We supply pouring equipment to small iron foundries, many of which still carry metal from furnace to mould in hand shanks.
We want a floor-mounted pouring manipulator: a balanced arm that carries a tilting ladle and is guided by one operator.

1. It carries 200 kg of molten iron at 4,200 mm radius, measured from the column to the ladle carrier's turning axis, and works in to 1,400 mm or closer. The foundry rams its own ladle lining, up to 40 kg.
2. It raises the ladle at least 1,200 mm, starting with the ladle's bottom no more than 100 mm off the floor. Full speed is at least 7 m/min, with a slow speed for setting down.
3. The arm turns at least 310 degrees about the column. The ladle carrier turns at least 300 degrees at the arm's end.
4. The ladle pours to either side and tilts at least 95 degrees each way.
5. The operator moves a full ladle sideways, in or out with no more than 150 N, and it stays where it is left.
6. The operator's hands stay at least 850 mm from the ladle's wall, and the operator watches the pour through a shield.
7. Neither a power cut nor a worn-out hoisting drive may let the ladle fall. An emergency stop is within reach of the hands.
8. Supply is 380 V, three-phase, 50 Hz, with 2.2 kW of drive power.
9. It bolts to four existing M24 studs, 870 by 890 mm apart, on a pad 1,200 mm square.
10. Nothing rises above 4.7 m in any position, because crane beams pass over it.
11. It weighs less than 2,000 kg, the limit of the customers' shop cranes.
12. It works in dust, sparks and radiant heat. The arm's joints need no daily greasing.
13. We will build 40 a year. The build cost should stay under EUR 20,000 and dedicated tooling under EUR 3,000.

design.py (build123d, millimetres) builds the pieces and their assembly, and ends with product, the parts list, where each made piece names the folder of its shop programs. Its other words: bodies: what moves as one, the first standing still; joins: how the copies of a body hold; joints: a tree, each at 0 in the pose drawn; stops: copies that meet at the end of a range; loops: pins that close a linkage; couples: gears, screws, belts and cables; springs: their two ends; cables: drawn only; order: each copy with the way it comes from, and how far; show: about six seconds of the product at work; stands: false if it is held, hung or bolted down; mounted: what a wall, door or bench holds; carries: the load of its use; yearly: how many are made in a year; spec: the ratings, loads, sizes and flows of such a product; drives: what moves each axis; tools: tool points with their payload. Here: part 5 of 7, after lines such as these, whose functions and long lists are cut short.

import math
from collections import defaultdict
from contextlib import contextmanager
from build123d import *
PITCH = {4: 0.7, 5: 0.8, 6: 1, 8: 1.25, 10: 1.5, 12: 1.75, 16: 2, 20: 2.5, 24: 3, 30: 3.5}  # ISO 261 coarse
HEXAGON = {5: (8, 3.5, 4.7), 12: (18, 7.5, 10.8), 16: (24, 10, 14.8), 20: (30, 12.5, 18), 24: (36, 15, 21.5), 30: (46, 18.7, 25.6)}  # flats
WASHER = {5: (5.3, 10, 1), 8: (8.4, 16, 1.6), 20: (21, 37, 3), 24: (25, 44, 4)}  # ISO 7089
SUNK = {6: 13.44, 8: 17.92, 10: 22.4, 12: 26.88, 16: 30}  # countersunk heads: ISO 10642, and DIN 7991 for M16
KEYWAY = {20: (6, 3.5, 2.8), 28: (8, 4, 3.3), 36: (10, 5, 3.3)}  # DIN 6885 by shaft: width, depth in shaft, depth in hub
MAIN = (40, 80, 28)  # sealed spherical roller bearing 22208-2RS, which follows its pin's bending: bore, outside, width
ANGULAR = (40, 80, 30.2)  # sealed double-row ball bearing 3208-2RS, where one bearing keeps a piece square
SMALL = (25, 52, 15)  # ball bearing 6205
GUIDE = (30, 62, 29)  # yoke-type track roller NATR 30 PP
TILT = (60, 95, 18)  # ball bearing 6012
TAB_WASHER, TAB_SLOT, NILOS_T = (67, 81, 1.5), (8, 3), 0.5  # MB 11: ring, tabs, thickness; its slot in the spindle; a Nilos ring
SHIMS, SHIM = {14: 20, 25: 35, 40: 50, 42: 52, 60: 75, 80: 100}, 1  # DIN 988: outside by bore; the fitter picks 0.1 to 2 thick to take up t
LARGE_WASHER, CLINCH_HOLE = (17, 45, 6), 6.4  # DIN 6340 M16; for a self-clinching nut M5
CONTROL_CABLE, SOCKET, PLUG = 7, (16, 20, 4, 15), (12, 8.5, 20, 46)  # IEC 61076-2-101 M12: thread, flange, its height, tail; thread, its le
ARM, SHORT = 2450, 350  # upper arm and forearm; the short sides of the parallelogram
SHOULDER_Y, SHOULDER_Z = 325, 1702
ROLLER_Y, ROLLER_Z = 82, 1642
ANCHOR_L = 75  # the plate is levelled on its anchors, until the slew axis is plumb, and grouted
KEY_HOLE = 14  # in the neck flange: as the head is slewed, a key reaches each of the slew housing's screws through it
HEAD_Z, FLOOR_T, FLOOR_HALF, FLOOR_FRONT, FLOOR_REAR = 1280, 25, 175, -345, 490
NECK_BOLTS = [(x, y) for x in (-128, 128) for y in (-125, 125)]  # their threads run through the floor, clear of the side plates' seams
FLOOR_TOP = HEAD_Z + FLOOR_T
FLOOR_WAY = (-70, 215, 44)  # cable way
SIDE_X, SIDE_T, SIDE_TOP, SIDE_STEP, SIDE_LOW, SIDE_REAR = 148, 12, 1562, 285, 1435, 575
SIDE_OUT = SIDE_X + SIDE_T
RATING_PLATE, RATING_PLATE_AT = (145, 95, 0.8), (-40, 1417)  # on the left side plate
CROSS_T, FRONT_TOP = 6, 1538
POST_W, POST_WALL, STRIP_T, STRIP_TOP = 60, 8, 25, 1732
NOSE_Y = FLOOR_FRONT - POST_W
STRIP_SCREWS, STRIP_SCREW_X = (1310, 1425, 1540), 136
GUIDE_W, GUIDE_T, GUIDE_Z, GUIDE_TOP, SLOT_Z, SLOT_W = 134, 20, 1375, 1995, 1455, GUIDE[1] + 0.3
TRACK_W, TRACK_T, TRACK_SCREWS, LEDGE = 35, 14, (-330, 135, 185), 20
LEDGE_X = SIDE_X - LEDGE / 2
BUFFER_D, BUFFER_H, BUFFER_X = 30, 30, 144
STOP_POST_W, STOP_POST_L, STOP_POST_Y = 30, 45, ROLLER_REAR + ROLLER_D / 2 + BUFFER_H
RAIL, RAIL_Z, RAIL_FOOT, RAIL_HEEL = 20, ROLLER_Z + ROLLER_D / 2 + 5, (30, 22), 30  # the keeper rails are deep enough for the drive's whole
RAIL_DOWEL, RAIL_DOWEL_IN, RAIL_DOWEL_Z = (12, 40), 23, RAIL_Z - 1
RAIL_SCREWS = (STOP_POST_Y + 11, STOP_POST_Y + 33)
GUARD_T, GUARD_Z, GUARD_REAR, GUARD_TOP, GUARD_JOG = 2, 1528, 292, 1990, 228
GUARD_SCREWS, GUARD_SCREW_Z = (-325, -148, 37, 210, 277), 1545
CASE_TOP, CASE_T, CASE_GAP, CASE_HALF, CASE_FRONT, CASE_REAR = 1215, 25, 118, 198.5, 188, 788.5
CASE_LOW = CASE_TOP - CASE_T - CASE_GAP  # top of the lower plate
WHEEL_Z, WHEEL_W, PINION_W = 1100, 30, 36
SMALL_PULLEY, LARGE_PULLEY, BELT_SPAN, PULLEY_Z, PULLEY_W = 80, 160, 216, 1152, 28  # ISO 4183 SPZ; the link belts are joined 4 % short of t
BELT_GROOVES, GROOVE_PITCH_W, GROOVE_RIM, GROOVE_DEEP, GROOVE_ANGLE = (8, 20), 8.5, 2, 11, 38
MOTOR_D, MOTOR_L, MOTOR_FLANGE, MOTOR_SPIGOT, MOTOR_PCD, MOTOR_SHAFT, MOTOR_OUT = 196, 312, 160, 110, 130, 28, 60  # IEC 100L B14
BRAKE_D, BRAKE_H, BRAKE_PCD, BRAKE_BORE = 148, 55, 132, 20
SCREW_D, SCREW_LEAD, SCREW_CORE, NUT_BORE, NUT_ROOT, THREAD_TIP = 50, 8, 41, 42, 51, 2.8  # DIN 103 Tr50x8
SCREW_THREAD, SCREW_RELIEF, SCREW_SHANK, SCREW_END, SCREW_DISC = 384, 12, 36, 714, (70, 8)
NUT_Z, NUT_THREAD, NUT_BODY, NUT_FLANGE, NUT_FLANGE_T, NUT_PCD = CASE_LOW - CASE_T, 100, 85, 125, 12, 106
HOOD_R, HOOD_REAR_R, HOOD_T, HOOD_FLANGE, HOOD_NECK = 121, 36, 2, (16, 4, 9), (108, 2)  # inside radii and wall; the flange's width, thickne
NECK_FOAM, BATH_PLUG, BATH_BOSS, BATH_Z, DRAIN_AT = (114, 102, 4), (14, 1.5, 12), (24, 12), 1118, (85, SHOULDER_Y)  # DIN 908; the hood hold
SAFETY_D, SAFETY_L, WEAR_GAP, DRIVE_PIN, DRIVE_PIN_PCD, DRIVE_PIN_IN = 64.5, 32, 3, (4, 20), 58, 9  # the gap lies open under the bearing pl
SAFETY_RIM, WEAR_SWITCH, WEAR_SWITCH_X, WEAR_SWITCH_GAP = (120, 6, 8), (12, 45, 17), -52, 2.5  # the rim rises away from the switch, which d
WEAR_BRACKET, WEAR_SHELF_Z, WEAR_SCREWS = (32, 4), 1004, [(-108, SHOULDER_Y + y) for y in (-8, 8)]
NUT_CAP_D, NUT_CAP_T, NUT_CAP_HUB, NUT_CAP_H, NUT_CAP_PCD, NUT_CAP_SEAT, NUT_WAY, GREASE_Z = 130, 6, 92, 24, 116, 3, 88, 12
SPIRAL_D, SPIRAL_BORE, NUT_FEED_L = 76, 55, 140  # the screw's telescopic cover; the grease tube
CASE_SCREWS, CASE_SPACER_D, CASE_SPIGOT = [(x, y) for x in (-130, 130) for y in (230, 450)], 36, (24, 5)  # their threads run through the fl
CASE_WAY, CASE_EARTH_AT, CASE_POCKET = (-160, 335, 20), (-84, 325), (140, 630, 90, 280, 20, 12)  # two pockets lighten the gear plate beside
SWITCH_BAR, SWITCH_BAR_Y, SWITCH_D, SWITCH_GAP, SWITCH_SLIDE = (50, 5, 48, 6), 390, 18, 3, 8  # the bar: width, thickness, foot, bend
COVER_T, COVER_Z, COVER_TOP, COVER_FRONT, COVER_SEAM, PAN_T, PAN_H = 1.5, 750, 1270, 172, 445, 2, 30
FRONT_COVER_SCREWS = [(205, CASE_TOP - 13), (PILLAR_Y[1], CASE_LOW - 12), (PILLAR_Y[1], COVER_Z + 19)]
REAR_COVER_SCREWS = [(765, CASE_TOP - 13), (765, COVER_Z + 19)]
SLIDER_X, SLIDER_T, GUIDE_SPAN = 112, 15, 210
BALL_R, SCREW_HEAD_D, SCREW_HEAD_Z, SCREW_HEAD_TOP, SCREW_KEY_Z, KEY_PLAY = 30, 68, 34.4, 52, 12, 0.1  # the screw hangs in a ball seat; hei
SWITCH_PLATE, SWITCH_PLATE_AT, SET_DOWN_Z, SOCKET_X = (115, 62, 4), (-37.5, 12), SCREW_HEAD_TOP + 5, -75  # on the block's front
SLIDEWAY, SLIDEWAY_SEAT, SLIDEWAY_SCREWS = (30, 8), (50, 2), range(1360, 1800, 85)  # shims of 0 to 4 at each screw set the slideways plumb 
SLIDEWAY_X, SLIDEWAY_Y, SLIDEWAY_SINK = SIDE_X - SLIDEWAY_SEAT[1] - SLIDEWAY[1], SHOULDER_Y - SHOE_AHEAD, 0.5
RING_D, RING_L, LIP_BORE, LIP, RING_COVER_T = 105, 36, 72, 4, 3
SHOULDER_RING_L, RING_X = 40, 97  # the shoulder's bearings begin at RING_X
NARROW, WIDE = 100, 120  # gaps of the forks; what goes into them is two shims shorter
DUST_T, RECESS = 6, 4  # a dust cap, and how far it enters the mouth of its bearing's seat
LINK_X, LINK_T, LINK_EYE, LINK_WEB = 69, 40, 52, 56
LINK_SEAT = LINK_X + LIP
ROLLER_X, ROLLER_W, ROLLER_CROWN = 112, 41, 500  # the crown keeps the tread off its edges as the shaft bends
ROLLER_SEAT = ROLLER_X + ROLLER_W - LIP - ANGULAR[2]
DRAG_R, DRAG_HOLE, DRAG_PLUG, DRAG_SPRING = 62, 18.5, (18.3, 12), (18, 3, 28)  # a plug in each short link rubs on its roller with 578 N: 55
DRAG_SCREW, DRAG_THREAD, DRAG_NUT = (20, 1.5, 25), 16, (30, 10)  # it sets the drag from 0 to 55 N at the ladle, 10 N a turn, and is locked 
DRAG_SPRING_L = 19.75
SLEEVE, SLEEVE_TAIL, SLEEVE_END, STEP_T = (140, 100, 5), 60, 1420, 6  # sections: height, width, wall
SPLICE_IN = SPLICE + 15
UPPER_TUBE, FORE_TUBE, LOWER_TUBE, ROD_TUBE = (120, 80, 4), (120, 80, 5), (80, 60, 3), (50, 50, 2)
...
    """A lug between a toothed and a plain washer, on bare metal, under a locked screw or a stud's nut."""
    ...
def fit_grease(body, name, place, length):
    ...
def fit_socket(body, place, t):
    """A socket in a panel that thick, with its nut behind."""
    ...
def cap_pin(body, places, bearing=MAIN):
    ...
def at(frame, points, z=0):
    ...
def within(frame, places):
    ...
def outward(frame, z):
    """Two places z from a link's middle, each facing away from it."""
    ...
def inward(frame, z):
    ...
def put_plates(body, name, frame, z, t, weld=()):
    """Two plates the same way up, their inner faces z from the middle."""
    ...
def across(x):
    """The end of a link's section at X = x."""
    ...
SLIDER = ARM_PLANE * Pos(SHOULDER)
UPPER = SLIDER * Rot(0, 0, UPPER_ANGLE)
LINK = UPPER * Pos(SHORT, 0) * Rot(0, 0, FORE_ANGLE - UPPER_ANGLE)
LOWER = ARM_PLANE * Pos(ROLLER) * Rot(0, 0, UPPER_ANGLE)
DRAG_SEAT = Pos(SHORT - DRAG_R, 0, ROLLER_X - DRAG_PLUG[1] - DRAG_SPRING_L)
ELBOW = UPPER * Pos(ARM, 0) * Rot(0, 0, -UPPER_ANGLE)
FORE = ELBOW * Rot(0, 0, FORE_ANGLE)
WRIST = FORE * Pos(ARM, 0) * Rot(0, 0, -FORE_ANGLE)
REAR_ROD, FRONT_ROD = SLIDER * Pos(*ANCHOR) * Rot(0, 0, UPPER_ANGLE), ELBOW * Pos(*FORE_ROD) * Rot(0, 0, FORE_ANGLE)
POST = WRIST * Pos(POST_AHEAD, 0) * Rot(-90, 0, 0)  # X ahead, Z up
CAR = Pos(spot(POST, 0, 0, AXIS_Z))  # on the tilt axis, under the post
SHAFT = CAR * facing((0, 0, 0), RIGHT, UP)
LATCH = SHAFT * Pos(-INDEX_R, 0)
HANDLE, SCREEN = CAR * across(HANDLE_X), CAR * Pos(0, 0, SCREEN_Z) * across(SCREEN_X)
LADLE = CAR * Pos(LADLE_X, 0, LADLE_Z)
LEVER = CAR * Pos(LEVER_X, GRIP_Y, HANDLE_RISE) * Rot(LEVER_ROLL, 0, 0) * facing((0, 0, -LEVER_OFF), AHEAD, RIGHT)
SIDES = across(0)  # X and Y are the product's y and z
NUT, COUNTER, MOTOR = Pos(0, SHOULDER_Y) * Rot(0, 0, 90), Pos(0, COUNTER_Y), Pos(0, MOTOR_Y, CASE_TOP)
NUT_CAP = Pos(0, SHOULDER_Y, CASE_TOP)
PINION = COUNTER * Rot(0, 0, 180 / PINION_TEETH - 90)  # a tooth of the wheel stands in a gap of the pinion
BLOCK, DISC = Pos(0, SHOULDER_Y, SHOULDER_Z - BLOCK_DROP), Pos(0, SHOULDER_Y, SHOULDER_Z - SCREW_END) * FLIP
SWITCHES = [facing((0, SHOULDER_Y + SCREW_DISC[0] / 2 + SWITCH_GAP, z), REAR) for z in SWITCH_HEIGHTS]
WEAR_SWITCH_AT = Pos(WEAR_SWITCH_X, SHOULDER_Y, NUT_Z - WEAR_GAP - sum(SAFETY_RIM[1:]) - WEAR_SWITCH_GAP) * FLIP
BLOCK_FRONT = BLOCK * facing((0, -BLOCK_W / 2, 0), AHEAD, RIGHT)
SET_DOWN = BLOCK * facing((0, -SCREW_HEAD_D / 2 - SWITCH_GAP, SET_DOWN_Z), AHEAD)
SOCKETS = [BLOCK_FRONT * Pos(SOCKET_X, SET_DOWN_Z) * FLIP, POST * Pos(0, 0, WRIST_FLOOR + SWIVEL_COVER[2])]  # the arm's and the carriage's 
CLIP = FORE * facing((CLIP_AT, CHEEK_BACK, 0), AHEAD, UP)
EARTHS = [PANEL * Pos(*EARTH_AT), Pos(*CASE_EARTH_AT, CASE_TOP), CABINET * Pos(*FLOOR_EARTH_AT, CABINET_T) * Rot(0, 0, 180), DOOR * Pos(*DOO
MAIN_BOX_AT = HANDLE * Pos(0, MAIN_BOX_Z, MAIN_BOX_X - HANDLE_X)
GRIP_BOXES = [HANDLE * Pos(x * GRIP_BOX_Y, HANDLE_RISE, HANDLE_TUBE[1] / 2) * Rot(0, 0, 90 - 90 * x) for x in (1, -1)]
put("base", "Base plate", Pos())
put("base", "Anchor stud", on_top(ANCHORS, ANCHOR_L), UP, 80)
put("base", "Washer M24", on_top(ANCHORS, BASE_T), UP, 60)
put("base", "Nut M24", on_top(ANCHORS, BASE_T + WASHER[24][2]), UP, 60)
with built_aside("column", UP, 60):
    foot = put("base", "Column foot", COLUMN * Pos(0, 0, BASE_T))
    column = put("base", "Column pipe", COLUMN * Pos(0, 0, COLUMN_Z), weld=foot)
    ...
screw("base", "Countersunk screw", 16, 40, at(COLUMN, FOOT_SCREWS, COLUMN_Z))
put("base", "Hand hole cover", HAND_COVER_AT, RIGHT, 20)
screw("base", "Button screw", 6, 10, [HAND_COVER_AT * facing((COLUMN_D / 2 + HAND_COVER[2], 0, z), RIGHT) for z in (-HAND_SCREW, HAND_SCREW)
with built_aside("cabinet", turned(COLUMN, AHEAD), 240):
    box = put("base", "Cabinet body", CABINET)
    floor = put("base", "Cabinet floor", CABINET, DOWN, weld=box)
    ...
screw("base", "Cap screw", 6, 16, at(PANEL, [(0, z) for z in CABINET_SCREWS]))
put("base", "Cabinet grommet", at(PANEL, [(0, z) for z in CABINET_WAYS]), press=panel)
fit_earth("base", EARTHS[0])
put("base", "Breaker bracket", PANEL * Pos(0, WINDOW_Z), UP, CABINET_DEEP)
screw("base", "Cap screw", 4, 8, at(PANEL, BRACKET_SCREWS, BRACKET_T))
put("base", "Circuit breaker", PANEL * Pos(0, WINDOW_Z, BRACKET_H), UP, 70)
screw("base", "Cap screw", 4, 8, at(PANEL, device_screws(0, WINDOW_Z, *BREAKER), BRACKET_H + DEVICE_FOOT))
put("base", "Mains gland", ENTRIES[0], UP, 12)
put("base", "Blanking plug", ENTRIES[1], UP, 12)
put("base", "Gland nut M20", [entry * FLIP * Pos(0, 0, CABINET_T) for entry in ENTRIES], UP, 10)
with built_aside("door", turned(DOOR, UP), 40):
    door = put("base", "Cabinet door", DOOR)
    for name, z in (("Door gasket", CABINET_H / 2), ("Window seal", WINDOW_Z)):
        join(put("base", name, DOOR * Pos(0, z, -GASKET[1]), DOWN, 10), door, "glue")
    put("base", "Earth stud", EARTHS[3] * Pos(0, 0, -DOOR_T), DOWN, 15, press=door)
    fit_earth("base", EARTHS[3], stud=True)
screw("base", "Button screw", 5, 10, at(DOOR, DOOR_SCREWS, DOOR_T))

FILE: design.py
# ---------------------------------------------------------------- head and lift drive
with built_aside("head", path=[[0, 50, 0], [0, 50, 600]]):
    floor = put("head", "Head floor", Pos(0, 0, HEAD_Z))
    sides = put_plates("head", "Side plate", SIDES, SIDE_X, SIDE_T, weld=floor)
    front = put("head", "Front plate", facing((0, FLOOR_FRONT, (FLOOR_TOP + FRONT_TOP) / 2), REAR, RIGHT), DOWN, weld=floor)
    join(front, sides)
    put("head", "Rear plate", facing((0, SIDE_REAR, (FLOOR_TOP + SIDE_LOW) / 2), AHEAD, RIGHT), DOWN, weld=sides)
    ledges = put("head", "Track ledge", [Pos(x * LEDGE_X, 0, SIDE_TOP) for x in (1, -1)], weld=sides)
    for x, ledge in zip((1, -1), ledges):
        put("head", "Front post", facing((x * (SIDE_OUT - POST_W / 2), NOSE_Y + POST_W / 2, HEAD_Z), (0, x, 0), UP), (0, 0, -x), weld=front + floor + [ledge])
    put_plates("head", "Guide bar", SIDES, SIDE_OUT, GUIDE_T, weld=sides)
    for x, hand, *under in zip((1, -1), ("Right", "Left"), sides, ledges):
        put("head", f"{hand} stop post", Pos(x * (SIDE_OUT - STOP_POST_W / 2), STOP_POST_Y, SIDE_TOP), weld=under)
    put("head", "Floor grommet", Pos(*FLOOR_WAY[:2], FLOOR_TOP), press=floor)
    join(put("head", "Rating plate", facing((-SIDE_OUT, *RATING_PLATE_AT), LEFT, AHEAD), UP, 10), sides[1:], "glue")
    for x, hand in ((1, "Right"), (-1, "Left")):
        line = TRACK_SEAT * Pos(x * LEDGE_X, 0)
        put("head", f"{hand} track", line)
        screw("head", "Cap screw", 6, 20, at(line, [(0, y) for y in TRACK_SCREWS], TRACK_T - 7))
        rear_buffer = put("head", "Rubber buffer", facing((x * BUFFER_X, STOP_POST_Y, ROLLER_Z), AHEAD), UP, 15)
        wall = facing((x * SIDE_X, SLIDEWAY_Y, 0), (-x, 0, 0), (0, -x, 0))  # Y is up
        low, high = [(0, z) for z in SLIDEWAY_SCREWS if z < SIDE_TOP], [(0, z) for z in SLIDEWAY_SCREWS if z > SIDE_TOP]
        put("head", "Slideway packer", at(wall, high, -SIDE_T), UP, 20)
        put("head", "Slideway shim", at(wall, low + high), UP, 20)
        put("head", "Slideway", wall * Pos(0, 0, SLIDEWAY_SEAT[1]), UP, 20)
        for points, length in ((low, 20), (high, 35)):
            screw("head", "Countersunk screw", 6, length, at(wall, points, SIDE_X - SLIDEWAY_X - SLIDEWAY_SINK))
    with built_aside("slider", UP, 700):
        block = put("slider", "Slider block", BLOCK)
        cheeks = put_plates("slider", "Slider cheek", SLIDER, SLIDER_X, SLIDER_T, weld=block)
        rings = put("slider", "Shoulder ring", outward(SLIDER, RING_X - RECESS), weld=cheeks)
        put("slider", "Anchor boss", inward(SLIDER * Pos(*ANCHOR), SLIDER_X), UP, 20, weld=cheeks)
        put("slider", "Switch plate", BLOCK_FRONT, weld=block)
        for shoe in at(SLIDER, SHOES):
            put("slider", "Shim 14", outward(shoe, SLIDER_OUT), UP, 10)
            put("slider", "Slider shoe", outward(shoe, SLIDER_OUT + SHIM), UP, 20, press=cheeks)
        put("slider", "Limit switch", SET_DOWN)
        put("slider", "Switch nut", [BLOCK_FRONT * Pos(0, SET_DOWN_Z, SWITCH_PLATE[2]), BLOCK_FRONT * Pos(0, SET_DOWN_Z) * FLIP], UP, 60)
        fit_socket("slider", SOCKETS[0], SWITCH_PLATE[2])
        fit_bearing("Pivot bearing", "slider", "upper arm", outward(SLIDER, RING_X), DOWN, 40)
        put("upper arm", "Dust cap", inward(SLIDER, RING_X), UP, 10)
        fit_clip("slider", outward(SLIDER, RING_X + MAIN[2]), rings)
    with built_aside("gear case", DOWN, 400):
        plate = put("head", "Bearing plate", Pos(0, 0, CASE_LOW - CASE_T))
        put("head", "End cap", COUNTER * Pos(0, 0, NUT_Z), UP, 30, press=plate)
        put("head", "Nut seal", NUT * Pos(0, 0, NUT_Z), UP, 30, press=plate)
        put("head", "Bath plug", from_below([DRAIN_AT], NUT_Z), UP, 15)
        put("head", "Pillar", on_top(PILLARS, CASE_LOW))
        screw("head", "Cap screw", 12, 45, from_below(PILLARS, CASE_LOW - CASE_T))
        put("head", "Shim 80", NUT * Pos(0, 0, NUT_LOW_Z - SHIM))
        put("head", "Shim 42", COUNTER * Pos(0, 0, CASE_LOW - SMALL[2] - SHIM))
        put("head", "Thrust bearing cup", NUT * Pos(0, 0, NUT_LOW_Z))
        with built_aside("countershaft", UP, 90):
            shaft = put("countershaft", "Countershaft", PINION * Pos(0, 0, CASE_LOW))
            fit_bearing("Small bearing", "head", "countershaft", COUNTER * Pos(0, 0, CASE_LOW) * FLIP, UP, 70, shaft=shaft)
            put("countershaft", "V-ring", COUNTER * Pos(0, 0, PINION_Z + PINION_W), UP, 130, press=shaft)
        with built_aside("lift nut", UP, 220):
            put("nut", "Lift nut", NUT * Pos(0, 0, NUT_Z))
            put("nut", "Gear wheel", NUT * Pos(0, 0, WHEEL_Z), UP, 115)
            screw("nut", "Cap screw", 8, 40, within(NUT, from_below(NUT_SCREWS, WHEEL_Z - NUT_FLANGE_T)))
            put("nut", "Thrust bearing cone", NUT * Pos(0, 0, NUT_LOW_Z), DOWN)
        with built_aside("gear hood", UP, 190):
            flange = put("head", "Hood flange", Pos(0, 0, CASE_LOW))  # the hood's seams are TIG-welded tight
            wall = put("head", "Hood wall", Pos(0, 0, HOOD_Z), weld=flange)
            lid = put("head", "Hood lid", Pos(0, 0, HOOD_TOP), weld=wall)
            put("head", "Hood neck", NUT * Pos(0, 0, HOOD_TOP + HOOD_T), weld=lid)
            put("head", "Filler boss", FILLER, weld=wall)
            put("head", "Bath plug", FILLER * Pos(0, 0, BATH_BOSS[1]), UP, 15)
        screw("head", "Cap screw", 5, 12, on_top(HOOD_SCREWS, HOOD_Z))
        put("countershaft", "Pulley key", PINION * Pos(MOTOR_SHAFT / 2 - KEYWAY[MOTOR_SHAFT][1], 0, PULLEY_KEY_Z), RIGHT, 10, press=shaft)
        put("countershaft", "Large pulley", PINION * Pos(0, 0, PULLEY_Z), UP, 115)
        put("countershaft", "Pulley spacer", COUNTER * Pos(0, 0, PULLEY_Z + PULLEY_W + PULLEY_HUB), UP, 80)
        fit_bearing("Small bearing", "head", "countershaft", COUNTER * Pos(0, 0, CASE_TOP - CASE_T), UP, 70, shaft=shaft)
        put("nut", "Thrust bearing cone", NUT * Pos(0, 0, NUT_TOP_Z) * FLIP, DOWN)
        with built_aside("gear plate", UP, 110):
            plate = put("head", "Gear plate", Pos(0, 0, CASE_TOP - CASE_T))
            put("head", "Case grommet", Pos(*CASE_WAY[:2], CASE_TOP), press=plate)
            join(put("head", "Neck foam", NUT * Pos(0, 0, CASE_TOP - CASE_T) * FLIP, UP, 10), plate, "glue")
            put("head", "Thrust bearing cup", NUT * Pos(0, 0, NUT_TOP_Z) * FLIP)
            with built_aside("motor", UP, 70):
                put_unit([("head", "Motor housing"), ("head", "Motor cowl"), ("motor", "Motor rotor")], MOTOR)
                put("head", "Motor gland", MOTOR * MOTOR_ENTRY, UP, 12)
                put("motor", "Motor pulley", MOTOR * Pos(0, 0, PULLEY_Z - CASE_TOP), DOWN, 60)
                screw("motor", "Set screw", 8, 12, MOTOR * facing((-MOTOR_SHAFT / 2 - 12, 0, PULLEY_Z + PULLEY_W + 10 - CASE_TOP), LEFT))
            put("head", "Washer M8", from_below(MOTOR_SCREWS, CASE_TOP - CASE_T))
            screw("head", "Cap screw", 8, 40, from_below(MOTOR_SCREWS, CASE_TOP - CASE_T - WASHER[8][2]))
        for belt in lay("head", "V-belt", [COUNTER * Pos(0, 0, PULLEY_Z + z) for z in BELT_GROOVES]):
            ORDER[-1].append({"put": [belt], "in_place": "threaded"})  # link belts: led round both pulleys between the plates, then joined
        screw("head", "Cap screw", 12, 45, on_top(PILLARS, CASE_TOP))
        put("countershaft", "Brake key", PINION * Pos(BRAKE_BORE / 2 - KEYWAY[BRAKE_BORE][1], 0, BRAKE_KEY_Z), RIGHT, 10, press=shaft)
        bring(lay("head", "Brake body", COUNTER * Pos(0, 0, CASE_TOP)) + lay("countershaft", "Brake rotor", PINION * Pos(0, 0, CASE_TOP)), UP, 50)
        screw("head", "Cap screw", 6, 65, at(COUNTER, BRAKE_SCREWS, CASE_TOP + BRAKE_H - 7))
        fit_earth("head", EARTHS[1])
        put("head", "Case spacer", on_top(CASE_SCREWS, CASE_TOP))
        put("head", "Nut cap", NUT_CAP)
        screw("head", "Cap screw", 5, 12, at(NUT_CAP, NUT_CAP_SCREWS, NUT_CAP_T))
        fit_grease("head", "Long grease tube", NUT_CAP * facing((NUT_CAP_HUB / 2, 0, GREASE_Z), RIGHT), NUT_FEED_L)
        with built_aside("safety nut", DOWN, 20):
            safety = put("nut", "Safety nut", NUT * Pos(0, 0, SAFETY_Z))
            put("nut", "Drive pin", at(NUT, DRIVE_PINS, SAFETY_Z + SAFETY_L - DRIVE_PIN_IN), UP, 15, press=safety)
        with built_aside("wear switch", DOWN, 20):
            put("head", "Wear bracket", Pos(0, SHOULDER_Y))
            put("head", "Wear switch", WEAR_SWITCH_AT, UP, 30)
            put("head", "Wear switch nut", outward(Pos(WEAR_SWITCH_X, SHOULDER_Y, WEAR_SHELF_Z + WEAR_BRACKET[1] / 2), WEAR_BRACKET[1] / 2), UP, 35)
        screw("head", "Cap screw", 5, 12, from_below(WEAR_SCREWS, NUT_Z - WEAR_BRACKET[1]))
        with built_aside("switch bar", DOWN, 60):
            put("head", "Switch bar", Pos())
            put("head", "Limit switch", SWITCHES)
            put("head", "Switch nut", [facing((0, y, z), way) for y, way in ((SWITCH_BAR_Y, AHEAD), (SWITCH_BAR_Y + SWITCH_BAR[1], REAR)) for z in SWITCH_HEIGHTS], UP, 30)
        screw("head", "Cap screw", 5, 12, from_below(SWITCH_BAR_SCREWS, NUT_Z - SWITCH_BAR[1]))
        put("head", "Screw cover", Pos(0, SHOULDER_Y, SPIRAL_Z), UP, 10)
        lift_screw = put("slider", "Lift screw", BLOCK, UP, 68 * SCREW_LEAD)
        ORDER[-1][-1].update(lead=SCREW_LEAD, at=spot(BLOCK, 0, 0, 0))
        put("slider", "Screw key", BLOCK * Pos(SCREW_SHANK / 2 - KEYWAY[SCREW_SHANK][1], 0, SCREW_KEY_Z), RIGHT, 10, press=lift_screw)
        put("slider", "Screw disc", DISC)
        screw("slider", "Hexagon bolt", 12, 30, DISC * Pos(0, 0, SCREW_DISC[1]))
    screw("head", "Cap screw", 16, 120, from_below(CASE_SCREWS, CASE_TOP - CASE_T))
    put("slider", "Screw head", BLOCK, UP, 50)
    put("slider", "Nut M30", BLOCK * Pos(0, 0, SCREW_HEAD_TOP))
    with built_aside("pan", DOWN, 310):
        pan = put("head", "Drive pan", Pos(0, 0, COVER_Z))
        put("head", "Bay wall", Pos(0, 0, COVER_Z + PAN_T), weld=pan)
        put("head", "Clinch nut", [place * FLIP for place in on_both_sides(PAN_SCREWS, CASE_HALF - PAN_T, 0)], UP, 5, press=pan)
    for name, way in (("Right front cover", RIGHT), ("Left front cover", LEFT), ("Rear cover", REAR)):
        put("head", name, Pos(0, 0, COVER_Z), way, 380)
    screw("head", "Button screw", 5, 10, on_both_sides(FRONT_COVER_SCREWS + REAR_COVER_SCREWS, CASE_HALF + COVER_T, 0))
put("head", "Washer M20", from_below(NECK_BOLTS, NECK_TOP))
screw("head", "Hexagon bolt", 20, 45, from_below(NECK_BOLTS, NECK_TOP - WASHER[20][2]))


# ---------------------------------------------------------------- pantograph
def fill_boss(place, link, fork, gap, bearing=MAIN, spacer="Narrow spacer"):
    """Two bearings and their spacer in a link's eye, a dust cap on each; the inner rings are clamped in the fork."""
    kind, cap = ("Pivot bearing", "Dust cap") if bearing == MAIN else ("Small bearing", "Rod dust cap")
    seat = gap / 2 - SHIM - DUST_T - bearing[2]
    fit_bearing(kind, link, fork, outward(place, seat)[0], UP, 40)
    put(fork, spacer, place * Pos(0, 0, -seat), DOWN, 100)
    fit_bearing(kind, link, fork, outward(place, seat)[1], UP, 40)
    put(fork, cap, outward(place, seat + bearing[2]), UP, 10)


def shim_fork(body, place, gap, way, bearing=MAIN):
    """The link goes into its fork with room to spare. Shims are picked to fill the gap as welded, and slid in before the pin."""
    for z in (gap / 2 - SHIM, -gap / 2):
        put(body, f"Shim {bearing[0]}", place * Pos(0, 0, z), way, 140)


def fit_pin(body, name, place, half, bearing=MAIN):
    put(body, name, place, DOWN, 2 * half + 5)
    cap_pin(body, [place * Pos(0, 0, half)], bearing)


def strap_boss(body, name, strap, place, tube):
    with built_aside(f"{body}'s eye", turned(place, RIGHT), 110):
        eye = put(body, name, place)
        eye += put(body, strap, place, RIGHT, 160, weld=eye)
    join(eye, tube)


def build_rod(body, frame, first, second):
    tube = put(body, "Rod tube", frame)
    put(body, "Rod boss", [frame * Rot(0, 0, 180), frame * Pos(ARM, 0)], RIGHT, weld=tube)
    for x, fork in ((0, first), (ARM, second)):
        fill_boss(frame * Pos(x, 0), body, fork, WIDE, SMALL, "Rod spacer")


with built_aside("upper arm", turned(TRACK_SEAT, AHEAD), 800):
    sleeve = put("upper arm", "Arm sleeve", UPPER)
    put("upper arm", "Shoulder boss", UPPER * Pos(0, 0, SHIM + DUST_T - RING_X), UP, 160, weld=sleeve)
    put("upper arm", "Link shaft", LINK, UP, 165, weld=sleeve)
    cross = put("upper arm", "Cross pin", UPPER * Pos(*CROSS_AT), UP, 305, weld=sleeve)
    for hand in (1, -1):
        corner = (CROSS_AT[0] - CROSS_D / 2, CROSS_AT[1] + hand * CROSS_GUSSET[2] / 2, hand * SLEEVE[1] / 2)
        join(put("upper arm", "Cross pin gusset", UPPER * facing(corner, (0, -hand, 0), (0, 0, hand)), (1, 1, 0), 20, weld=sleeve), cross)
    with built_aside("upper arm's tube", turned(UPPER, RIGHT), SPLICE_IN + 20):
        tube = put("upper arm", "Upper arm tube", UPPER)
        splices = put("upper arm", "Splice plate", outward(UPPER * Pos(SLEEVE_END, 0), UPPER_TUBE[1] / 2), UP, 15, weld=tube)
    join(splices, sleeve)
    join(put("upper arm", "Step plate", UPPER * across(SLEEVE_END), UP, ARM - SLEEVE_END, weld=tube), sleeve)
    strap_boss("upper arm", "Narrow boss", "Elbow strap", UPPER * Pos(ARM, 0), tube)
    fill_boss(UPPER * Pos(ARM, 0), "upper arm", "forearm", NARROW)
    put("upper arm", "Arm grommet", [UPPER * Pos(*SHOULDER_HOLE_AT, SLEEVE[1] / 2), UPPER * facing((ARM - ELBOW_HOLE_AT, UPPER_TUBE[0] / 2, 0), REAR)], UP, 10, press=sleeve + tube)
    for hand, frame, eye in zip(HANDS, outward(LINK, 0), outward(LOWER, 0)):
        with built_aside(f"{hand} short link", turned(frame, UP), 40):
            link = put(f"{hand} short link", "Short link", frame * Pos(0, 0, LINK_X))
            fit_bearing("Angular bearing", f"{hand} short link", "upper arm", frame * Pos(0, 0, LINK_SEAT), UP, 40, seats=link)
            fit_bearing("Pivot bearing", f"{hand} short link", "roller shaft", eye * Pos(0, 0, LINK_SEAT), UP, 40, seats=link)
            for x, z in LINK_CLIPS:
                fit_clip(f"{hand} short link", frame * Pos(x, 0, LINK_X + z), link)
            put(f"{hand} short link", "Drag screw", frame * DRAG_SEAT * FLIP * Pos(0, 0, DRAG_SCREW[2]), UP, 20)
            put(f"{hand} short link", "Drag nut", frame * Pos(SHORT - DRAG_R, 0, LINK_X) * FLIP, UP, 20)
            put(f"{hand} short link", "Drag spring", frame * DRAG_SEAT)
            put(f"{hand} short link", "Drag plug", frame * DRAG_SEAT * Pos(0, 0, DRAG_SPRING_L))
    cap_pin("upper arm", outward(LINK, LINK_SEAT + ANGULAR[2]))
    put("roller shaft", "Link spacer", outward(LOWER, NARROW / 2 - SHIM), DOWN, 10)
    with built_aside("lower link", AHEAD, 120):
        tube = put("lower link", "Lower link tube", LOWER)
        eyes = [LOWER * Rot(0, 0, 180), LOWER * Pos(ARM - SHORT, 0)]
        put("lower link", "Narrow boss", eyes, RIGHT, weld=tube)
        fill_boss(eyes[0], "lower link", "roller shaft", NARROW)
        fill_boss(eyes[1], "lower link", "forearm", NARROW)
    put("roller shaft", "Roller spacer", outward(LOWER, LINK_SEAT + MAIN[2]))
    for hand, eye in zip(HANDS, outward(LOWER, 0)):
        with built_aside(f"{hand} roller", turned(eye, UP), 20):
            roller = put(f"{hand} roller", "Track roller", eye * Pos(0, 0, ROLLER_X))
            fit_bearing("Angular bearing", f"{hand} roller", "roller shaft", eye * Pos(0, 0, ROLLER_SEAT), DOWN, 40, seats=roller)
            fit_clip(f"{hand} roller", eye * Pos(0, 0, ROLLER_SEAT) * FLIP, roller)
    fit_pin("roller shaft", "Roller shaft", LOWER, ROLLER_SEAT + ANGULAR[2])
shim_fork("upper arm", SLIDER, 2 * (RING_X - DUST_T), LEFT)
put("upper arm", "Shoulder shaft", UPPER, DOWN, 440)
put("slider", "Plug", SOCKETS[0] * Pos(0, 0, SOCKET[2]), UP, 12)
for hand, low, high in zip(HANDS, outward(SLIDER, 0), outward(SLIDER * Pos(0, GUIDE_SPAN), 0)):
    put("upper arm", "Shoulder spacer", low * Pos(0, 0, RING_X + MAIN[2]), UP, 120)
    fit_bearing("Guide bearing", f"{hand} lower guide", "upper arm", low * Pos(0, 0, SIDE_OUT), UP, 80)
    put("upper arm", "Lower guide spacer", low * Pos(0, 0, SIDE_OUT + GUIDE[2]), UP, 60)
    put("slider", "Guide pin", high * Pos(0, 0, SLIDER_X + GUIDE_PIN_HALF), DOWN, 2 * GUIDE_PIN_HALF + 5)
    put("slider", "Upper guide spacer", high * Pos(0, 0, SLIDER_OUT), UP, 70)
    fit_bearing("Guide bearing", f"{hand} upper guide", "slider", high * Pos(0, 0, SIDE_OUT), UP, 40)
    cap_pin("slider", [high * Pos(0, 0, SIDE_OUT + GUIDE[2])])
for x, hand in ((1, "Right"), (-1, "Left")):
    line, strip = Pos(x * (SIDE_OUT - RAIL / 2), 0), facing((x * (SIDE_OUT - POST_W / 2), NOSE_Y, HEAD_Z), AHEAD, RIGHT)
    rail = put("head", "Keeper rail", across(x * (SIDE_OUT - RAIL / 2) - RAIL / 2), REAR)
    screw("head", "Cap screw", 10, 50, at(line, [(0, y) for y in RAIL_SCREWS], RAIL_Z + RAIL_HEEL))
    put("head", "Rail dowel", line * facing((0, NOSE_Y + RAIL_DOWEL_IN, RAIL_DOWEL_Z), AHEAD), press=rail)
    with built_aside(f"{hand.lower()} strip", AHEAD, 50):
        put("head", f"{hand} strip", strip)
        front_buffer = put("head", "Rubber buffer", facing((x * BUFFER_X, NOSE_Y, ROLLER_Z), REAR), UP, 15)
    screw("head", "Cap screw", 8, 25, at(strip, [(x * STRIP_OFF, z - HEAD_Z) for z in STRIP_SCREWS], STRIP_T - 9))
    put("head", f"{hand} guard", across(x * SIDE_OUT), (0, 0, x), 10)
    screw("head", "Button screw", 6, 12, [facing((x * (SIDE_OUT + GUARD_T + GUIDE_T * (y > GUARD_JOG)), y, GUARD_SCREW_Z), (x, 0, 0)) for y in GUARD_SCREWS])

with built_aside("forearm", turned(FORE, REAR), 200):
    tube = put("forearm", "Forearm tube", FORE)
    collar = put("forearm", "Forearm collar", FORE * across(CHEEK_L), DOWN, 170, weld=tube)
    bulkhead = put("forearm", "Forearm bulkhead", FORE * across(BULKHEAD_AT), DOWN, weld=tube)
    cheeks = put_plates("forearm", "Forearm cheek", FORE, NARROW / 2, CHEEK_T, weld=collar)
    join(cheeks, bulkhead)
    put("forearm", "Forearm back", FORE * facing((CHEEK_L / 2, CHEEK_BACK, 0), REAR, RIGHT), weld=cheeks + collar)
    strap_boss("forearm", "Wide boss", "Wrist strap", FORE * Pos(ARM, 0), tube)
    fill_boss(FORE * Pos(ARM, 0), "forearm", "wrist", WIDE, MAIN, "Wide spacer")
    put("forearm", "Arm grommet", FORE * facing((ARM - WRIST_HOLE_AT, FORE_TUBE[0] / 2, 0), REAR), UP, 10, press=tube)
    put("forearm", "Cable clip", CLIP, UP, 150)
    screw("forearm", "Button screw", 5, 6, CLIP * Pos(CLIP_SCREW, 0, CLIP_T))
shim_fork("forearm", FORE * Pos(SHORT, 0), NARROW, AHEAD)
shim_fork("forearm", FORE, NARROW, LEFT)
fit_pin("forearm", "Link pin", FORE * Pos(SHORT, 0), FORK_OUT)

for hand, side, z in zip(HANDS, outward(ELBOW, ELBOW_RING_X), (WIDE / 2, -WRIST_OUT)):
    with built_aside(f"{hand} elbow plate", turned(side, UP), 20):
        plate = put("elbow plates", "Elbow plate", ELBOW * Pos(0, 0, z))
        housing = put("elbow plates", "Bearing ring", side * Pos(0, 0, -RECESS), weld=plate)
        put("elbow plates", "Ring cover", side * Pos(0, 0, RING_L - RECESS - RING_COVER_T), UP, 10, press=housing)
        fit_bearing("Pivot bearing", "elbow plates", "forearm", side, DOWN, 40)
        put("forearm", "Dust cap", side * FLIP, UP, 10)
fit_pin("forearm", "Elbow pin", FORE, ELBOW_RING_X + MAIN[2])
with built_aside("rear rod", turned(REAR_ROD, REAR), 130):
    build_rod("rear rod", REAR_ROD, "slider", "elbow plates")
shim_fork("slider", REAR_ROD, WIDE, REAR, SMALL)
fit_pin("slider", "Anchor pin", REAR_ROD, SLIDER_OUT, SMALL)
shim_fork("elbow plates", ELBOW * Pos(*ANCHOR), WIDE, REAR, SMALL)
fit_pin("elbow plates", "Rod pin", ELBOW * Pos(*ANCHOR), WRIST_OUT, SMALL)
with built_aside("front rod", turned(FRONT_ROD, REAR), 130):
    build_rod("front rod", FRONT_ROD, "elbow plates", "wrist")
shim_fork("elbow plates", FRONT_ROD, WIDE, LEFT, SMALL)
fit_pin("elbow plates", "Rod pin", FRONT_ROD, WRIST_OUT, SMALL)

# ---------------------------------------------------------------- wrist and swivel
with built_aside("wrist", DOWN, 260):
    floor = put("wrist", "Wrist floor", POST * Pos(0, 0, STUB_TOP))
    cheeks = put_plates("wrist", "Wrist cheek", WRIST, WIDE / 2, WRIST_T, weld=floor)
    put("wrist", "Wrist web", WRIST * facing((WRIST_NOSE - WRIST_WEB_IN - CROSS_T, (WRIST_FLOOR + WRIST_WEB_TOP) / 2, 0), RIGHT, UP), weld=cheeks + floor)
    housing = put("wrist", "Swivel housing", POST * Pos(0, 0, STUB_Z), DOWN, weld=floor)
    put("wrist", "Swivel bearing cup", POST * Pos(0, 0, SWIVEL_TOP_Z), UP, 340)
    put("wrist", "Swivel bearing cup", POST * Pos(0, 0, SWIVEL_LOW_Z) * FLIP, UP, 50)
    put("carriage", "Swivel bearing cone", POST * Pos(0, 0, SWIVEL_LOW_Z) * FLIP, UP, 50)
    put("wrist", "Swivel seal", POST * Pos(0, 0, STUB_Z), DOWN, 20, press=housing)
    with built_aside("swivel spindle", DOWN, 170):
        spindle = put("carriage", "Swivel spindle", POST * Pos(0, 0, FLANGE_Z))
        flange = put("carriage", "Swivel flange", POST * Pos(0, 0, FLANGE_Z), UP, 190, press=spindle)
        put("carriage", "Stop dowel", POST * Pos(SWIVEL_STOP_R, 0, FLANGE_Z), press=flange)
    put("carriage", "Swivel bearing cone", POST * Pos(0, 0, SWIVEL_TOP_Z), UP, 340)
    put("carriage", "Tab washer", POST * Pos(0, 0, SWIVEL_NUT_Z), UP, 320)
    put("carriage", "Swivel lock nut", POST * Pos(0, 0, SWIVEL_NUT_Z + TAB_WASHER[2]), UP, 320)
    with built_aside("swivel cover", UP, 270):
        put("wrist", "Swivel cover", POST * Pos(0, 0, WRIST_FLOOR))
        fit_socket("wrist", SOCKETS[1], SWIVEL_COVER[2])
    screw("wrist", "Button screw", 5, 10, at(POST, SWIVEL_COVER_SCREWS, WRIST_FLOOR + SWIVEL_COVER[2]))
    put("wrist", "Plug", SOCKETS[1] * Pos(0, 0, SOCKET[2]), UP, 12)
shim_fork("wrist", WRIST, WIDE, LEFT)
shim_fork("wrist", WRIST * Pos(*FORE_ROD), WIDE, RIGHT, SMALL)
fit_pin("wrist", "Wrist pin", WRIST, WRIST_OUT)
fit_pin("wrist", "Rod pin", WRIST * Pos(*FORE_ROD), WRIST_OUT, SMALL)

# ---------------------------------------------------------------- counterweights
for hand, z in zip(HANDS, (1, -1)):
    stack = lambda point, x: UPPER * facing((*point, z * x), (0, 0, z))
    face = BAR_X + BAR_T
    with built_aside(f"{hand} weight bar", turned(UPPER, (0, 0, z)), 50):
        bar = put("upper arm", "Weight bar", UPPER * Pos(0, 0, z * (BAR_X + BAR_T / 2) - BAR_T / 2))
        put("upper arm", "Weight axle", stack(WEIGHT_AT, BAR_X), DOWN, 300, weld=bar)
        put("upper arm", "Bar rib", UPPER * facing((0, BAR_RIB_UP + z * BAR_RIB_T / 2, z * face), (0, -z, 0), RIGHT), REAR, weld=bar)
    put("upper arm", "Washer M20", stack(CROSS_AT, face))
    put("upper arm", "Nut M20", stack(CROSS_AT, face + WASHER[20][2]))
    put("upper arm", "Large washer", stack((0, 0), face))
    screw("upper arm", "Hexagon bolt", 16, 30, stack((0, 0), face + LARGE_WASHER[2]))
    for name, t in (("Counterweight", WEIGHT_T), *[("Large trim disc", LARGE_DISC[1])] * LARGE_DISCS, ("Small trim disc", SMALL_DISC[1]), ("Washer M24", WASHER[24][2]), ("Nut M24", 0)):
        put("upper arm", name, stack(WEIGHT_AT, face), UP, 260)
        face += t

# ---------------------------------------------------------------- carriage and screen
BEARING_ENDS = [CAR * facing((CARRIAGE_FRONT, 0, 0), LEFT), CAR * facing((CARRIAGE_REAR, 0, 0), RIGHT)]
with built_aside("carriage", DOWN, 30):
    tube = put("carriage", "Carriage tube", CAR * Rot(90, 0, 0))
    ends = put("carriage", "Carriage end", CAR * across(CARRIAGE_FRONT), DOWN, weld=tube) + put("carriage", "Index plate", CAR * across(CARRIAGE_REAR - END_T), weld=tube)
    put("carriage", "Tilt housing", BEARING_ENDS, weld=ends)
    post = put("carriage", "Post", CAR * Pos(0, 0, CARRIAGE_TOP), weld=tube)
    put("carriage", "Post flange", POST * Pos(0, 0, FLANGE_Z - POST_FLANGE_T), weld=post)
    ribs = put_plates("carriage", "Carriage rib", CAR * Pos(0, 0, CARRIAGE_TOP) * Rot(90, 0, 0), POST_D / 2, RIB_T, weld=tube)
    join(ribs, post)
    stay = put("carriage", "Stay", CAR * Pos(0, 0, SCREEN_Z + SCREEN_HALF[1]) * across(POST_D / 2), weld=post)
    put("carriage", "Screen seat", SCREEN * Pos(0, -SCREEN_HALF[1], -SCREEN_TUBE[1] / 2 - SEAT_T), REAR, weld=ribs)
    put("carriage", "Screen seat", SCREEN * Pos(0, SCREEN_HALF[1], -SCREEN_TUBE[1] / 2 - SEAT_T), weld=stay)
    put("carriage", "Arm grommet", CAR * Pos(0, 0, CARRIAGE_TOP), UP, POST_L + 40, press=tube)  # pushed down the post with a rod
screw("carriage", "Flange screw", 12, 45, at(POST, FLANGE_SCREWS, FLANGE_Z + FLANGE_T))
with built_aside("screen", RIGHT, 40):
    rails = put("carriage", "Screen rail", SCREEN * Pos(0, -SCREEN_HALF[1]))
    stiles = put("carriage", "Screen stile", [SCREEN * Rot(0, 0, a) * Pos(0, -SCREEN_HALF[0]) for a in (90, -90)], AHEAD, weld=rails)
    rails += put("carriage", "Screen rail", SCREEN * Rot(0, 0, 180) * Pos(0, -SCREEN_HALF[1]), AHEAD, weld=stiles)
    put("carriage", "Rail bush", at(SCREEN, SCREEN_SCREWS, -SCREEN_TUBE[1] / 2), weld=rails[:1] * 2 + rails[1:] * 2)
    put("carriage", "Pane tab", [SCREEN * Pos(y, z, -TAB_T - WASHER[5][2]) * Rot(0, 0, a) for y, z, a in TABS], REAR, 10, weld=[rails[0], rails[0], rails[1], rails[1], stiles[1], stiles[0]])
    put("carriage", "Nylon washer", at(SCREEN, PANE_SCREWS, -WASHER[5][2]))
    put("carriage", "Pane", SCREEN)
    put("carriage", "Nylon washer", at(SCREEN, PANE_SCREWS, PANE_T))
    screw("carriage", "Button screw", 5, 12, at(SCREEN, PANE_SCREWS, PANE_T + WASHER[5][2]))
screw("carriage", "Button screw", 6, 40, at(SCREEN, SCREEN_SCREWS, SCREEN_TUBE[1] / 2))
tilt_stops = screw("carriage", "Cap screw", 8, 10, at(CAR * across(CARRIAGE_REAR), TILT_STOPS))

# ---------------------------------------------------------------- tilt shaft, handle and controls
fit_bearing("Tilt bearing", "carriage", "fork", [end * Pos(0, 0, -TILT[2]) for end in BEARING_ENDS])
with built_aside("fork", LEFT, 820):
    shaft = put("fork", "Tilt shaft", SHAFT)
    bar = put("fork", "Fork bar", CAR * across(FORK_X - FORK_T), DOWN, weld=shaft)
    PRONGS = [CAR * facing((FORK_X - FORK_T, y * PRONG_Y, PRONG_Z), LEFT, UP) for y in (1, -1)]
    put("fork", "Prong", PRONGS, weld=bar)
put("fork", "Shim 60", SHAFT * Pos(0, 0, CARRIAGE_REAR), UP, 160)
join(put("fork", "Circlip", SHAFT * Pos(0, 0, CARRIAGE_REAR + SHIM), UP, 160), shaft, "snap")
for cover in [CAR * Pos(x, 0, -CARRIAGE_TOP) * FLIP for x in CARRIAGE_HOLES]:
    put("carriage", "Carriage cover", cover, UP, 10)
    screw("carriage", "Button screw", 5, 8, at(cover, CARRIAGE_COVER_SCREWS, CARRIAGE_COVER[1]))
put("fork", "Handle key", SHAFT * Pos(SHAFT_END_D / 2 - KEYWAY[SHAFT_END_D][1], 0, HUB_KEY_X), RIGHT, 10, press=shaft)
with built_aside("handle", RIGHT, 110):
    bar = put("fork", "Handle bar", HANDLE)
    put("fork", "Handle hub", SHAFT * Pos(0, 0, HUB_X), DOWN, 60, weld=bar)
    uprights = []
    for x, half in ((1, HANDLE), (-1, HANDLE * Rot(0, 180, 0))):
        uprights += put("fork", "Handle upright", half * Pos(HANDLE_HALF, 0) * Rot(0, 0, 90 - HANDLE_LEAN), RIGHT, weld=bar)
        arm = put("fork", "Handle arm", half * Pos(0, HANDLE_RISE), RIGHT, weld=uprights[-1:])
        put("fork", "Handle cap", half * Pos(0, HANDLE_RISE) * across(HANDLE_OUT), weld=arm)
        grip = put("fork", "Grip", HANDLE * Pos(x * GRIP_Y, HANDLE_RISE, HANDLE_TUBE[1] / 2), weld=arm)
    crossbar = put("fork", "Crossbar", HANDLE * Pos(0, CROSSBAR_Z), REAR, weld=uprights)
    put("fork", "Box tab", MAIN_BOX_AT * Pos(0, -MAIN_BOX[1] / 2, -BOX_TAB[2]), REAR, weld=crossbar)
    block = put("fork", "Latch block", CAR * Pos(LATCH_X, 0, -HANDLE_TUBE[0] / 2), DOWN, weld=bar)
    put("fork", "Latch guide", LATCH, UP, 115, press=block)
put("fork", "Washer M20", SHAFT * Pos(0, 0, HUB_END))
put("fork", "Nut M20", SHAFT * Pos(0, 0, HUB_END + WASHER[20][2]))
put("latch", "Latch pin", LATCH, UP, 130)
put("fork", "Latch spring", LATCH * Pos(0, 0, LATCH_END - LATCH_SPRING_L), UP, 70)
put("fork", "Latch bracket", CAR, RIGHT, 30)
screw("fork", "Cap screw", 5, 16, [CAR * facing((LATCH_X + LATCH_L + LATCH_STRIP[1], 0, z), RIGHT) for z in LATCH_SCREWS])
ADJUSTER = LATCH * Pos(0, 0, LATCH_END + LATCH_STRIP[1])
put("fork", "Bowden adjuster", ADJUSTER, UP, 10)
put_unit([("fork", "Lever clamp"), ("lever", "Lever blade")], LEVER, RIGHT, GRIP_L)
screw("fork", "Cap screw", 5, 16, LEVER * Pos(*CLAMP_SCREW, 7))
join(["Lever clamp-1"], ["Grip-1"], "clamp")


def fit_box(name, lid, place, size, screws, glands, switch, points, rim):
    put("fork", name, place)
    screw("fork", "Cap screw", 4, 8, at(place, screws, BOX_WALL))
    put("fork", "Gland M12", within(place, glands), UP, 12)
    put("fork", "Gland nut M12", [place * gland * FLIP * Pos(0, 0, BOX_WALL) for gland in glands], UP, 8)
    with built_aside(lid.lower(), turned(place, UP), 50):
        put("fork", lid, place * Pos(0, 0, size[2]) * FLIP)
        for face in at(place, points, size[2]):
            bring(lay("fork", f"{switch} body", face) + lay("fork", f"{switch} head", face * Pos(0, 0, rim)), turned(face, UP), 50)
            put("fork", "Panel nut M16" if len(points) > 1 else "Panel nut M22", face * FLIP * Pos(0, 0, BOX_WALL), UP, 50)
    screw("fork", "Cap screw", 4, 20, at(place, box_corners(size), size[2] - 4.5))


fit_box("Switch box", "Switch box lid", MAIN_BOX_AT, MAIN_BOX, MAIN_BOX_SCREWS, MAIN_BOX_GLANDS, "Selector", [(0, 0)], SELECTOR[2])
fit_box("Grip box", "Button lid", GRIP_BOXES[0], GRIP_BOX, GRIP_BOX_SCREWS, [GRIP_BOX_GLAND], "Push button", PUSH_BUTTONS, PUSH_BUTTON[2])
fit_box("Grip box", "Stop lid", GRIP_BOXES[1], GRIP_BOX, GRIP_BOX_SCREWS, [GRIP_BOX_GLAND], "Emergency stop", [(0, 0)], STOP_BUTTON[2])

# ---------------------------------------------------------------- ladle
with built_aside("ladle", LEFT, 150):
    shell = put("fork", "Ladle shell", LADLE)
    put("fork", "Ladle floor", LADLE * Pos(0, 0, LADLE_FLOOR_UP), UP, LADLE_H, weld=shell)
    band = put("fork", "Ladle band", LADLE * Pos(0, 0, BAND_Z), DOWN, BAND_Z + BAND_H + 5, weld=shell)
    for half, name in ((LADLE, "Slotted sleeve"), (LADLE * Rot(0, 0, 180), "Ladle sleeve")):
        put("fork", "Ladle lip", half * Location(LIP_PLANE), AHEAD, weld=shell)
        lug = put("fork", "Ladle lug", half * Pos(0, 0, -LADLE_Z) * across(-LADLE_LUG_T / 2), RIGHT, weld=band)
        put("fork", name, half * Pos(0, PRONG_Y, PRONG_Z - LADLE_Z) * across(-SLEEVE_L / 2), RIGHT, weld=lug)
screw("fork", "Cap screw", 8, 16, [prong * facing((PRONG_TIP_D / 2, 0, FORK_X - FORK_T - PRONG_SCREW_X), RIGHT) for prong in PRONGS])

# ================================================================ the pieces: material and finish
# Cut edges that a hand meets are tumbled, or broken 0.4 with the grinder, before painting; the breaks are not drawn
# The black on ladle and fork is a heat-resistant silicone paint
ORANGE, SALMON, RED, BRICK, BLACK, OCHRE = (f"#{c} paint" for c in ("f0903c", "d9703f", "96302a", "b5563a", "262626", "c79a62"))
S235, S355, SHEET, C45 = "mild steel S235", "structural steel S355", "steel DC01", "steel C45"
CRMO = "alloy steel 42CrMo4"  # the bar is bought quenched and tempered, yield 750 MPa
MADE = {
    (S355, OCHRE): ["Base plate"],
    (S235, BRICK): ["Column foot", "Door lug"],
    (SHEET, BRICK): ["Cabinet body", "Cabinet lid", "Cabinet floor", "Cabinet door"],
    (S235, RED): ["Gusset", "Short gusset", "Hand hole cover"],
    (S355, RED): ["Column pipe", "Column top", "Column collar", "Slew stop", "Stop pivot", "Stop bracket"],
    ("ductile iron", RED): ["Slew housing"],
    (S235, "zinc steel"): ["Mounting plate", "Breaker bracket", "Switch bar", "Wear bracket", "Screw disc"],
    (S235, ORANGE): ["Neck flange", "Head floor", "Side plate", "Track ledge", "Front plate", "Rear plate", "Right strip", "Left strip", "Right stop post",
                     "Left stop post", "Switch plate", "Gear plate", "Bearing plate", "Case spacer", "Step plate", "Cross pin gusset", "Forearm back",
                     "Forearm collar", "Forearm bulkhead", "Wrist floor", "Wrist web", "Pin cap", "Rod pin cap", "Hood flange", "Hood neck", "Filler boss", "Ring cover"],
    (SHEET, ORANGE): ["Right front cover", "Left front cover", "Rear cover", "Drive pan", "Bay wall", "Hood wall", "Hood lid", "Swivel cover"],
    (S355, ORANGE): ["Spindle", "Neck tube", "Neck plate", "Slew lug", "Front post", "Guide bar", "Slider cheek", "Slider block", "Shoulder ring", "Bearing ring", "Anchor boss", "Arm sleeve", "Upper arm tube",
                     "Splice plate", "Elbow strap", "Wrist strap",
                     "Shoulder boss", "Narrow boss", "Wide boss", "Rod boss", "Link shaft", "Cross pin", "Short link", "Lower link tube", "Rod tube", "Forearm tube",
                     "Forearm cheek", "Elbow plate", "Wrist cheek", "Swivel housing", "Swivel flange"],
    (CRMO, ORANGE): ["Elbow pin", "Link pin", "Wrist pin", "Rod pin", "Anchor pin"],
    (CRMO, "steel"): ["Shoulder shaft", "Roller shaft", "Guide pin", "Swivel spindle", "Countershaft", "Latch pin"],
    (SHEET, "steel"): ["Slideway shim"],
    (C45, "steel"): ["Right track", "Left track", "Slideway", "Track roller", "Lift screw", "Screw head", "Gear wheel"],
    (S235, "blackened steel"): ["Pillar", "Pulley spacer", "Upper guide spacer", "Lower guide spacer", "Narrow spacer", "Wide spacer", "Link spacer", "Roller spacer", "Rod spacer", "Dust cap",
                                "Rod dust cap", "Motor pulley", "Large pulley", "Nut cap", "Shoulder spacer", "Slideway packer"],
    ("phosphor bronze", "bronze"): ["Lift nut", "Safety nut", "Slider shoe", "Latch guide"],
    (SHEET, BLACK): ["Right guard", "Left guard"],
    (S235, BLACK): ["Large trim disc", "Small trim disc", "Ladle shell", "Ladle floor", "Ladle band", "Ladle lip", "Ladle lug", "Ladle sleeve", "Slotted sleeve"],
    ("cast iron", BLACK): ["Counterweight"],
    (S355, BLACK): ["Keeper rail", "Weight bar", "Bar rib", "Weight axle", "Tilt shaft", "Fork bar", "Prong"],
    (S355, SALMON): ["Post flange", "Post", "Carriage tube", "Tilt housing", "Stay"],
    (SHEET, SALMON): ["Carriage cover"],
    (S235, SALMON): ["Carriage end", "Index plate", "Carriage rib", "Screen seat", "Screen rail", "Screen stile", "Rail bush", "Pane tab", "Handle bar", "Handle upright",
                     "Handle arm", "Handle cap", "Crossbar", "Box tab", "Grip", "Handle hub", "Latch block", "Latch bracket"],
    ("spring steel", "zinc steel"): ["Latch spring", "Drag spring"],
    ("phenolic laminate", "#5a3a22 plastic"): ["Drag plug"],
}
PIECES = {name: {"folder": name.lower().replace(" ", "_"), "material": material, "finish": finish} for (material, finish), names in MADE.items() for name in names}


def thread(male, d, pitch, start, end, x=0, y=0):
    return {"male": male, "d": d, "pitch": pitch, "from": [x, y, start], "to": [x, y, end]}


def buy(name, sold_as, material=None, finish=None, grams=None, threads=None, **more):
    entry = {"bought": sold_as, "material": material, "finish": finish, "grams": grams, "threads": threads, **more}
    PIECES[name] = {key: value for key, value in entry.items() if value}


STANDARDS = {"Cap screw": "ISO4762", "Flange screw": "ISO4762", "Earth screw": "ISO4762", "Button screw": "ISO7380", "Countersunk screw": "ISO10642",
             "Hexagon bolt": "ISO4017", "Set screw": "ISO4026"}
PATCHED = ["Countersunk screw M10x25", "Countersunk screw M8x20", "Cap screw M8x40", "Cap screw M6x65", "Set screw M8x12", "Hexagon bolt M12x30", "Hexagon bolt M16x30",
           "Flange screw M12x45", "Cap screw M12x50", "Countersunk screw M6x20", "Countersunk screw M6x35"]  # in pins, gear, motor, brake, slew, slide and swivel, where they turn or shake
for name, (kind, d, length) in SCREWS.items():
    finish = "blackened steel" if kind == "Flange screw" else "zinc steel"
    if name in PATCHED:
        head, start = {"Countersunk screw": (0.7, (d - SUNK.get(d, 0)) / 2), "Set screw": (0, 0)}.get(kind, (2, 0))
        buy(name, f"screw M{d} x {length} to {STANDARDS[kind]}, {'45H' if kind == 'Set screw' else 'class 10.9'}, with locking patch DIN 267-28", "steel", finish, round(d * d * (length + head * d) / 180), [thread(True, d, PITCH[d], start, -length)])
    else:
        buy(name, f"{STANDARDS[kind]} M{d}x{length}", finish=finish)
buy("Countersunk screw M16x40", "countersunk socket screw DIN 7991 M16 x 40, 10.9", "steel", "blackened steel", 70, [thread(True, 16, PITCH[16], -7, -40)])
for d in (5, 8, 20, 24):
    buy(f"Washer M{d}", f"ISO7089 M{d}", finish="zinc steel")
buy("Large washer", "heavy clamping washer DIN6340 M16, 45 x 6, zinc steel", "mild steel", "zinc steel", 64)
for d, grams in ((14, 1.3), (25, 3.7), (40, 5.5), (42, 5.8), (60, 12), (80, 22)):
    buy(f"Shim {d}", f"shim ring {d} x {SHIMS[d]} x {SHIM}, steel, DIN 988", "steel", "steel", grams)
for d, grams in ((20, 64), (24, 110), (30, 225)):
    buy(f"Nut M{d}", f"prevailing-torque hexagon lock nut M{d}, all-metal, class 10", "steel", "zinc steel", grams, [thread(False, d, PITCH[d], 0, HEXAGON[d][2])])
buy("Nut M5", "ISO4032 M5", finish="zinc steel")
buy("Drag screw", "flat-point set screw DIN 913 M{} x {} x {}".format(*DRAG_SCREW), "steel", "blackened steel", 50, [thread(True, *DRAG_SCREW[:2], 0, -DRAG_SCREW[2])])
buy("Drag nut", "thin hexagon nut ISO 8675 M{} x {}".format(*DRAG_SCREW), "steel", "zinc steel", 35, [thread(False, *DRAG_SCREW[:2], 0, DRAG_NUT[1])])
buy("Fan nut", "ISO10511 M4", finish="zinc steel")
buy("Clinch nut", "CLINCH M5", finish="zinc steel")
buy("Earth stud", "STUD M5x12", finish="zinc steel")
buy("Lock washer", "toothed lock washer DIN 6798 A 5.3", "spring steel", "zinc steel", 0.5)
buy("Earth lug", "ring cable lug M5, for 2.5 mm2 earth wire", "copper", "tin", 1.5)
for name, size, grams in (("Cabinet grommet", "25 x 21 x 16", 4), ("Floor grommet", "44 x 38 x 27", 15), ("Case grommet", "20 x 14 x 27", 5), ("Arm grommet", "20 x 14 x 7", 2)):
    buy(name, f"rubber cable grommet {size}", "rubber EPDM", "black rubber", grams)
buy("Spindle bush", "split sealing insert 106 x 25 for a 100 bore and eight cables", "rubber EPDM", "black rubber", 270)
buy("Key hole plug", f"push-in blanking plug for a {KEY_HOLE} hole", "rubber EPDM", "black rubber", 2)
buy("Fan", "fan 24 V 2 W, 80 x 80 x 25", "PBT-GF30", "black plastic", 75)
buy("Fan filter", "filter cassette for an 80 mm fan, with mat", "ABS", "black plastic", 25)
buy("Nylon washer", "NYLON M5")
buy("Anchor stud", f"ROD M24x{ANCHOR_L}", finish="zinc steel")  # the part of each foundation bolt that stands above the floor
for name, size in (("Rail dowel", RAIL_DOWEL), ("Stop dowel", SWIVEL_DOWEL)):
    buy(name, "hardened dowel pin {} m6 x {}, steel, ISO 8734".format(*size), "hardened steel, 60 HRC", "ground steel", 35.5)
buy("Circlip", "external circlip DIN 471, 60 x 2", "spring steel", "blackened steel", 13, flexible=True)
buy("Bore circlip", "internal circlip DIN 472, 80 x 2.5", "spring steel", "blackened steel", 22, flexible=True)
for name, size, grams in (("Pulley key", "8 x 7 x 25", 10), ("Brake key", "6 x 6 x 25", 7), ("Screw key", "10 x 8 x 32", 19), ("Handle key", "8 x 7 x 50", 21)):
    buy(name, f"shaft key {size}, DIN 6885 form A", C45, "steel", grams)
buy("Small bearing outer ring", "BEARING 6205")
buy("Small bearing inner ring", "BEARING 6205")
